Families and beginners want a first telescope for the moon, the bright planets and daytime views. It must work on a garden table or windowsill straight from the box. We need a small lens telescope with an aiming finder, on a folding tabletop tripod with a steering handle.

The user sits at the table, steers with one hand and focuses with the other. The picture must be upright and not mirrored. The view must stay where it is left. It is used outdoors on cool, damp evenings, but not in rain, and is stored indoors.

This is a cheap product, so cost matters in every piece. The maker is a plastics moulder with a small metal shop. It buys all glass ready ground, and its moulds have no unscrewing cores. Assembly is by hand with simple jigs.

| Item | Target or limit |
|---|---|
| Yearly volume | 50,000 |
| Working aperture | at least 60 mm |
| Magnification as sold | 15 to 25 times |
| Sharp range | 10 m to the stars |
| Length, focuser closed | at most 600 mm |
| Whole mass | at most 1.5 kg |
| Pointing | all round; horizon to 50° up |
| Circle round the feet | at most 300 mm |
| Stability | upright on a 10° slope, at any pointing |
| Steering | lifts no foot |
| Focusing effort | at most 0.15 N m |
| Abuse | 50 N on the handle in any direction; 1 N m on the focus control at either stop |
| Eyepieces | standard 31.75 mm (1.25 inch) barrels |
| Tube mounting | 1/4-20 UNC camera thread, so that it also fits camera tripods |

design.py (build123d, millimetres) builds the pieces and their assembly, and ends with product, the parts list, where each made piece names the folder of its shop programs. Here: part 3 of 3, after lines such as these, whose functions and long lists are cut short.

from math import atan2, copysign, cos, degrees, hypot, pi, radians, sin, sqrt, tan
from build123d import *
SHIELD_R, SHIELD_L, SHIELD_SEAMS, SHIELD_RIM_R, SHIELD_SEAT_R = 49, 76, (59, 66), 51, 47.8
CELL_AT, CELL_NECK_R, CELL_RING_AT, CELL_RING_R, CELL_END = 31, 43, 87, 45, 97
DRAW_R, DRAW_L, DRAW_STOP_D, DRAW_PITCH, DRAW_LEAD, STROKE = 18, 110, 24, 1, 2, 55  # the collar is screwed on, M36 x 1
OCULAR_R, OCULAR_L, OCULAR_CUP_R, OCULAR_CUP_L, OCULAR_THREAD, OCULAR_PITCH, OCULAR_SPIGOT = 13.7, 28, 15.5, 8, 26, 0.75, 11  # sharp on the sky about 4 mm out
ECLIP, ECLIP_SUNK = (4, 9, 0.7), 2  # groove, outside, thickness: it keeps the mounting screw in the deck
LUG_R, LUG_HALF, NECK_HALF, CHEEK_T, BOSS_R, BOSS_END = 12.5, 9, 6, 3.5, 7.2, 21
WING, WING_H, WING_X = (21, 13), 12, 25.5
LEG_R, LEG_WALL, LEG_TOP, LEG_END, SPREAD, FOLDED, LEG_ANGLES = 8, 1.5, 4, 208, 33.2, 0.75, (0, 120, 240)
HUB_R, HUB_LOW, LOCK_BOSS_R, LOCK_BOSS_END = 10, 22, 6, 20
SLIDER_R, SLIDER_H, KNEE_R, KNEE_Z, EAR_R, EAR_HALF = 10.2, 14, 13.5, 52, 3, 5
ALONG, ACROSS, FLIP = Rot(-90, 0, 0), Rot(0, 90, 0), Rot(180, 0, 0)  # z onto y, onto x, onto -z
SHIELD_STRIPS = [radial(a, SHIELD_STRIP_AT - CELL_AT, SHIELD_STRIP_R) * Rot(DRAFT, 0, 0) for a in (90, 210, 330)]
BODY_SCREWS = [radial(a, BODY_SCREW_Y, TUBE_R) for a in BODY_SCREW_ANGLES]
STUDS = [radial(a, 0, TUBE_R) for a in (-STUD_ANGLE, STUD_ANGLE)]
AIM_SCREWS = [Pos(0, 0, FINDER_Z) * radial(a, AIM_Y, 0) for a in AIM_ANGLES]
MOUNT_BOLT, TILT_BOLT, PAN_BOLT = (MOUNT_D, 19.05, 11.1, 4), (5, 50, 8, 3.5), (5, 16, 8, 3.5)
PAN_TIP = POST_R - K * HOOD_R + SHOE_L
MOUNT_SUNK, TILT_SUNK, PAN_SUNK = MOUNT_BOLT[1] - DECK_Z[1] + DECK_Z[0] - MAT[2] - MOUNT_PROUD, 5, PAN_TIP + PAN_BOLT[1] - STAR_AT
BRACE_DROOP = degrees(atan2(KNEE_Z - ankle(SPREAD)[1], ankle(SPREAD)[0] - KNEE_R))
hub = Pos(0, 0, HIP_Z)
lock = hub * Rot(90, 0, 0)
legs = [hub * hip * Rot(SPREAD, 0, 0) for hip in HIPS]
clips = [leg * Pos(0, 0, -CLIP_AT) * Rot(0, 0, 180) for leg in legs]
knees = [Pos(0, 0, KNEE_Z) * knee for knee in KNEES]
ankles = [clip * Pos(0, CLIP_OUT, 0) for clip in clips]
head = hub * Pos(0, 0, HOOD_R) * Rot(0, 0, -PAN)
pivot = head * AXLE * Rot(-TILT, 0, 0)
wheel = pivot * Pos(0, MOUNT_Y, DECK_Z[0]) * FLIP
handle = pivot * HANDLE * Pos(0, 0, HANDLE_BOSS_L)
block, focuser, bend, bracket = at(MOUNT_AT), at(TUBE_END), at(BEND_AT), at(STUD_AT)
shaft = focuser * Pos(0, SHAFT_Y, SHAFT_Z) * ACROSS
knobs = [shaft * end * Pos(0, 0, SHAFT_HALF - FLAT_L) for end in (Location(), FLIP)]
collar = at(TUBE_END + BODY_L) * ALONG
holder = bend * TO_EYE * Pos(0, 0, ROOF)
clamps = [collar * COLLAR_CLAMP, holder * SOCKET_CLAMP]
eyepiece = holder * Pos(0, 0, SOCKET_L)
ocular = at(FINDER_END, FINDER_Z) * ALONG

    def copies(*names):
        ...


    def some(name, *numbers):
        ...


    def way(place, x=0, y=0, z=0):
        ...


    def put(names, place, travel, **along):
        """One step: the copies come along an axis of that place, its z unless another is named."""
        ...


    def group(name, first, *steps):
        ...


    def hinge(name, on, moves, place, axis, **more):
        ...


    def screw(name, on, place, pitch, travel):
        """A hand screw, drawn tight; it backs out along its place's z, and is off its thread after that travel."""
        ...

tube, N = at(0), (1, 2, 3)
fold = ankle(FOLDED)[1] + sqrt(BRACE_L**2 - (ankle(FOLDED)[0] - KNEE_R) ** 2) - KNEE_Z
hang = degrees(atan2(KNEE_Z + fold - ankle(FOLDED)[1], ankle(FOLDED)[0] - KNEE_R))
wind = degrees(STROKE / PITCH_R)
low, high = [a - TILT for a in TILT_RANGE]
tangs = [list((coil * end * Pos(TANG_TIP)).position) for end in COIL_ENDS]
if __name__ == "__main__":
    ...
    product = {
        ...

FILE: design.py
        "joins": [
            # Felt strips and mat are self-adhesive. The handle rod and the knob screws also have thread locker
            *[[*copies(a, b), "glue"] for a, b in [
                ("Centre tube", "Tripod hub"), ("End cap", "Centre tube"), ("Grip cap", "Handle grip"), ("Platform mat", "Platform"), ("Lens cell", "Main tube"),
                ("Baffle", "Main tube"), ("Glide strip-1", "Focuser body"),
                ("Nosepiece", "Prism housing"), ("Eyepiece holder", "Prism housing"), ("Roof prism", "Prism housing"), ("Eyepiece barrel", "Eyepiece body"),
                ("Field stop", "Eyepiece body"), ("Finder shade", "Finder tube"),
                ("Finder objective", "Finder shade"), ("Finder eye lens", "Finder eyepiece"), ("Crosshair plate", "Finder eyepiece"),
                *[pair for n in N for pair in ((f"Glide strip-{n + 1}", "Lens cell"), (f"Leg-{n}", f"Leg cap-{n}"), (f"Leg weight-{n}", f"Leg-{n}"))]]],
            # The inserts here are melted in by their knurls, and the tilt nut is wedged in its hexagon and kept there by its bolt. The lens cap pulls off by hand
            *[[*copies(a, b), "press"] for a, b in [
                ("Eyecup", "Eyepiece body"), ("Lens cap", "Dew shield"), ("Pan insert", "Tripod hub"), ("Tilt nut", "Platform"),
                ("Thumb insert-4", "Drawtube collar"), ("Thumb insert-5", "Eyepiece holder"),
                *[pair for n in N for pair in ((f"Foot-{n}", f"Leg-{n}"), (f"Leg pin-{n}", "Tripod hub"), (f"Thumb insert-{n}", "Finder bracket"), (f"Body insert-{n}", "Focuser body"))]]],
            *[[*copies(a, b), "overmould"] for a, b in [
                ("Mount wheel", "Mounting bolt"), ("Tilt knob", "Tilt bolt"), ("Pan knob", "Pan bolt"), ("Handle grip", "Handle rod"), ("Platform", "Handle insert"),
                ("Mounting block", "Mounting insert")]],
        ],
        "joints": [
            # Thumb screws, thumb nuts and the mounting screw stand tight. Slackened, they let the prism turn, the finder be aimed, and prism, eyepiece, finder and tube come off
            hinge("pan", "stand", "pan body", head, [0, 0, 1], after={"pan lock": 180}, holds_by=["Pan shoe-1", "Pan body-1"]),
            hinge("tilt", "pan body", "telescope", pivot, way(pivot, x=-1), range=[low, high], after={"tilt lock": 180}, holds_by=["Platform-1", "Pan body-1"]),
            screw("pan lock", "stand", lock, 0.8, LOCK_BOSS_END - PAN_TIP + 1),
            screw("tilt lock", "telescope", pivot * ACROSS, 0.8, TILT_BOLT[1] - WING_X - TILT_SUNK - LUG_HALF - CHEEK_T),
            screw("finder focus", "telescope", ocular, OCULAR_PITCH, OCULAR_SPIGOT + 1),
            hinge("knob", "telescope", "pinion", shaft, way(shaft, z=-1), range=[0, wind], holds_by=["Tension spring-1", "Pinion shaft-1"]),
            {"name": "focus", "type": "slide", "on": "telescope", "moves": "drawtube", "at": list(collar.position), "axis": way(tube, y=1), "range": [0, STROKE]},
            {"name": "shield", "type": "slide", "on": "telescope", "moves": "shield", "at": list(tube.position), "axis": way(tube, y=-1), "range": [0, SHIELD_L - CELL_AT + 1],
             "comes_out": True, "holds_by": ["Glide strip-4", "Dew shield-1"]},
            {"name": "fold", "type": "slide", "on": "stand", "moves": "collar", "at": [0, 0, KNEE_Z], "axis": [0, 0, 1], "range": [0, fold], "lifted": True},
            *[hinge(f"hip {n}", "stand", f"leg {n}", p, way(p, x=1), range=[FOLDED - SPREAD, 0], holds_by=[f"Leg washer-{2 * n}", "Tripod hub-1"]) for n, p in zip(N, legs)],
            *[hinge(f"knee {n}", "collar", f"brace {n}", p, way(p, x=1), range=[BRACE_DROOP - hang, 0]) for n, p in zip(N, knees)],
        ],
        "loops": [{"between": [f"brace {n}", f"leg {n}"], "at": list(p.position), "axis": way(p, x=1)} for n, p in zip(N, ankles)],
        "springs": [{"copy": "Balance spring-1", "from": ["telescope", tangs[0]], "to": ["pan body", tangs[1]]}],
        "couples": [{"follows": "focus", "drive": "knob", "ratio": STROKE / wind, "between": ["Drawtube-1", "Pinion shaft-1"]}],
        "stops": [{"joint": joint, "at": value, "between": copies(a, b)} for joint, value, a, b in [
            ("tilt", low, "Platform", "Pan body"), ("tilt", high, "Platform", "Pan body"), ("focus", 0, "Drawtube collar", "Focuser body"), ("focus", STROKE, "Drawtube", "Focuser body"),
            ("shield", 0, "Dew shield", "Lens cell"), ("fold", 0, "Brace collar", "End cap"), ("fold", fold, "Brace", "End cap")]],
        "order": [
            # The lock knobs, wheel, grip, platform and block are moulded round their inserts, not pushed on, and rivets get their second head in place
            {"put": ["Tripod hub-1"]}, put("Slip washer", hub, 5), put("Pan body", hub, 25), put("Pan shoe", lock, 18), put("Pan insert", lock, 10),
            *[put(f"Post spring-{n}", hub, 25, z=-1) for n in N[::-1]], put("Post washer", hub, 25, z=-1), put("Post screw", hub, 35, z=-1),

            put("Centre tube", hub, 20, z=-1), put("Brace collar", hub, 25, z=-1), put("End cap", hub, 20, z=-1),
            *[step for n, p, clip, knee, end in zip(N, legs, clips, knees, ankles) for step in (
                group(f"leg {n}", f"Leg-{n}", put(f"Leg cap-{n}", p, 25), put(f"Leg weight-{n}", p, 80, z=-1), put(f"Foot-{n}", p, 15, z=-1), put(f"Leg bracket-{n}", clip, 10, y=1), put(f"Blind rivet-{n}", clip, 15, y=1),
                      put(f"Leg washer-{2 * n - 1}", p, 3, x=1), put(f"Leg washer-{2 * n}", p, 3, x=-1)),
                put(f"@leg {n}", p, 30, z=-1), put(f"Leg pin-{n}", p, 28, x=1), put(f"Brace-{n}", hub, 15, z=-1), put(f"Brace rivet-{n}", knee, 14, x=1),
                put(f"Brace rivet-{n + 3}", end, 14, x=1))],
            group("pan lock", "Pan bolt", put("Pan knob", lock, 10)), put("@pan lock", lock, 20),
            group("mounting screw", "Mounting bolt", put("Mount wheel", wheel, 10)),
            group("platform", "Handle insert", put("Platform", handle, 10, z=-1), put("Tilt nut", pivot, 12, x=-1), put("@mounting screw", pivot, 45, y=1),
                  {"put": ["Mount clip-1"], "path": [way(pivot, y=-ECLIP[1]), way(pivot, z=8)]}, put("Platform mat", pivot, 10)),
            put("Balance spring", pivot, 22, x=-1), put("@platform", pivot, 35),
            group("tilt lock", "Tilt bolt", put("Tilt knob", pivot, 12, x=1), *[put(name, pivot, 50, x=-1) for name in ("Tilt spacer", "Drag washer-2", "Drag washer-1", "Tilt washer")]),
            put("@tilt lock", pivot, 50, x=1),
            group("handle", "Handle rod", put("Handle grip", handle, 15), put("Grip cap", handle, 6)), put("@handle", handle, 12),
            group("objective", "Lens cell", *[put(name, tube, 35, y=-1) for name in ("Objective flint", "Lens spacer", "Objective crown", "Retaining ring")],
                  *[put(f"Glide strip-{n + 1}", tube * p, 5) for n, p in zip(N, SHIELD_STRIPS)]),

            group("pinion", "Pinion shaft", *[put(f"{name}-{n}", p, 12) for n, p in zip((1, 2), knobs) for name in ("Focus knob", "Knob screw")]),
            group("collar", "Drawtube collar", put("Thumb insert-4", clamps[0], 15)),
            group("focuser", "Focuser body", *[put(f"Body insert-{n}", focuser * p, 6) for n, p in zip(N, BODY_SCREWS)], put("Glide strip", tube, 95, y=-1),
                  put("Drawtube", tube, 115, y=-1), put("@collar", tube, 12, y=1), put("@pinion", tube, 35, z=-1),
                  put("Tension spring", tube, 10, z=-1), put("Pinion cover", tube, 10, z=-1), put(some("Cover screw", 1, 2, 3, 4), tube, 10, z=-1)),
            group("prism", "Prism housing", put("Eyepiece holder", holder, 6), put("Thumb insert-5", clamps[1], 8), put("Roof prism", tube, 50, z=-1),
                  put("Prism cover", tube, 10, z=-1), put(some("Cover screw", 5, 6), tube, 10, z=-1),
                  put("Nosepiece", tube, 20, y=-1)),
            group("eyepiece", "Eyepiece body", *[put(name, eyepiece, 30, z=-1) for name in ("Eyepiece doublet-2", "Eyepiece spacer", "Eyepiece doublet-1", "Field stop",
                "Eyepiece barrel")], put("Eyecup", eyepiece, 10)),
            group("shade", "Finder shade", put("Finder objective", tube, 40, y=1)),
            group("ocular", "Finder eyepiece", put("Finder eye lens", tube, 32, y=-1), put("Crosshair plate", tube, 5, y=-1)),
            group("finder tube", "Finder tube", put("Finder ring", tube, 30, y=-1)),
            group("finder", "Finder bracket", *[put(f"Thumb insert-{n}", bracket * p, 8) for n, p in zip(N, AIM_SCREWS)], put("@finder tube", tube, 80, y=1), put("@shade", tube, 26, y=-1),
                  put("@ocular", tube, 12, y=1), *[put(f"Thumb screw-{n}", bracket * p, 10) for n, p in zip(N, AIM_SCREWS)]),
            group("block", "Mounting insert", put("Mounting block", tube, 10)),
            group("telescope", "Main tube", put("Baffle", tube, 85, y=-1),
                  *[{"put": [f"Finder stud-{n}"], "path": [way(bracket * p, z=-14), way(tube, y=65)]} for n, p in zip((1, 2), STUDS)],
                  *[put(f"Stud nut-{n}", bracket * p, 13) for n, p in zip((1, 2), STUDS)],
                  put("@block", tube, 15, z=-1), put(some("Block screw", 1, 2), tube, 15, z=-1),
                  *[{"put": [f"Block nut-{n}"], "path": [way(tube, z=12), way(tube, y=105)]} for n in (1, 2)],
                  put("@objective", tube, 22, y=-1), put("Dew shield", tube, 48, y=-1), put("Lens cap", tube, 15, y=-1), put("@focuser", tube, 25, y=1),
                  *[put(f"Body screw-{n}", focuser * p, 10) for n, p in zip(N, BODY_SCREWS)],
                  put("@prism", tube, 25, y=1), put("Thumb screw-4", clamps[0], 14), put("@eyepiece", eyepiece, 25), put("Thumb screw-5", clamps[1], 8),
                  put("@finder", tube, 20), *[put(f"Thumb nut-{n}", bracket * p, 9) for n, p in zip((1, 2), STUDS)]),
            put("@telescope", tube, 12),
        ],
        "show": [{"move": {"pan lock": 180, "tilt lock": 180}, "seconds": 0.7}, {"move": {"pan": 50}, "seconds": 1.3}, {"move": {"tilt": high - 8}, "seconds": 1.3},
                 {"move": {"pan lock": 0, "tilt lock": 0}, "seconds": 0.7}, {"move": {"knob": 0.8 * wind}, "seconds": 1.5}, {"move": {"knob": 0.4 * wind}, "seconds": 0.9}],
        "spec": {"mates": [["Mounting insert-1", "1/4-20"]], "work": [{"drive": "knob", "by": "finger", "out": "focus", "travel": STROKE, "newtons": 5}],
                 "loads": [{"joint": "knob", "newton_metres": 1}, {"on": "Handle grip-1", "newtons": 50}]},
    }
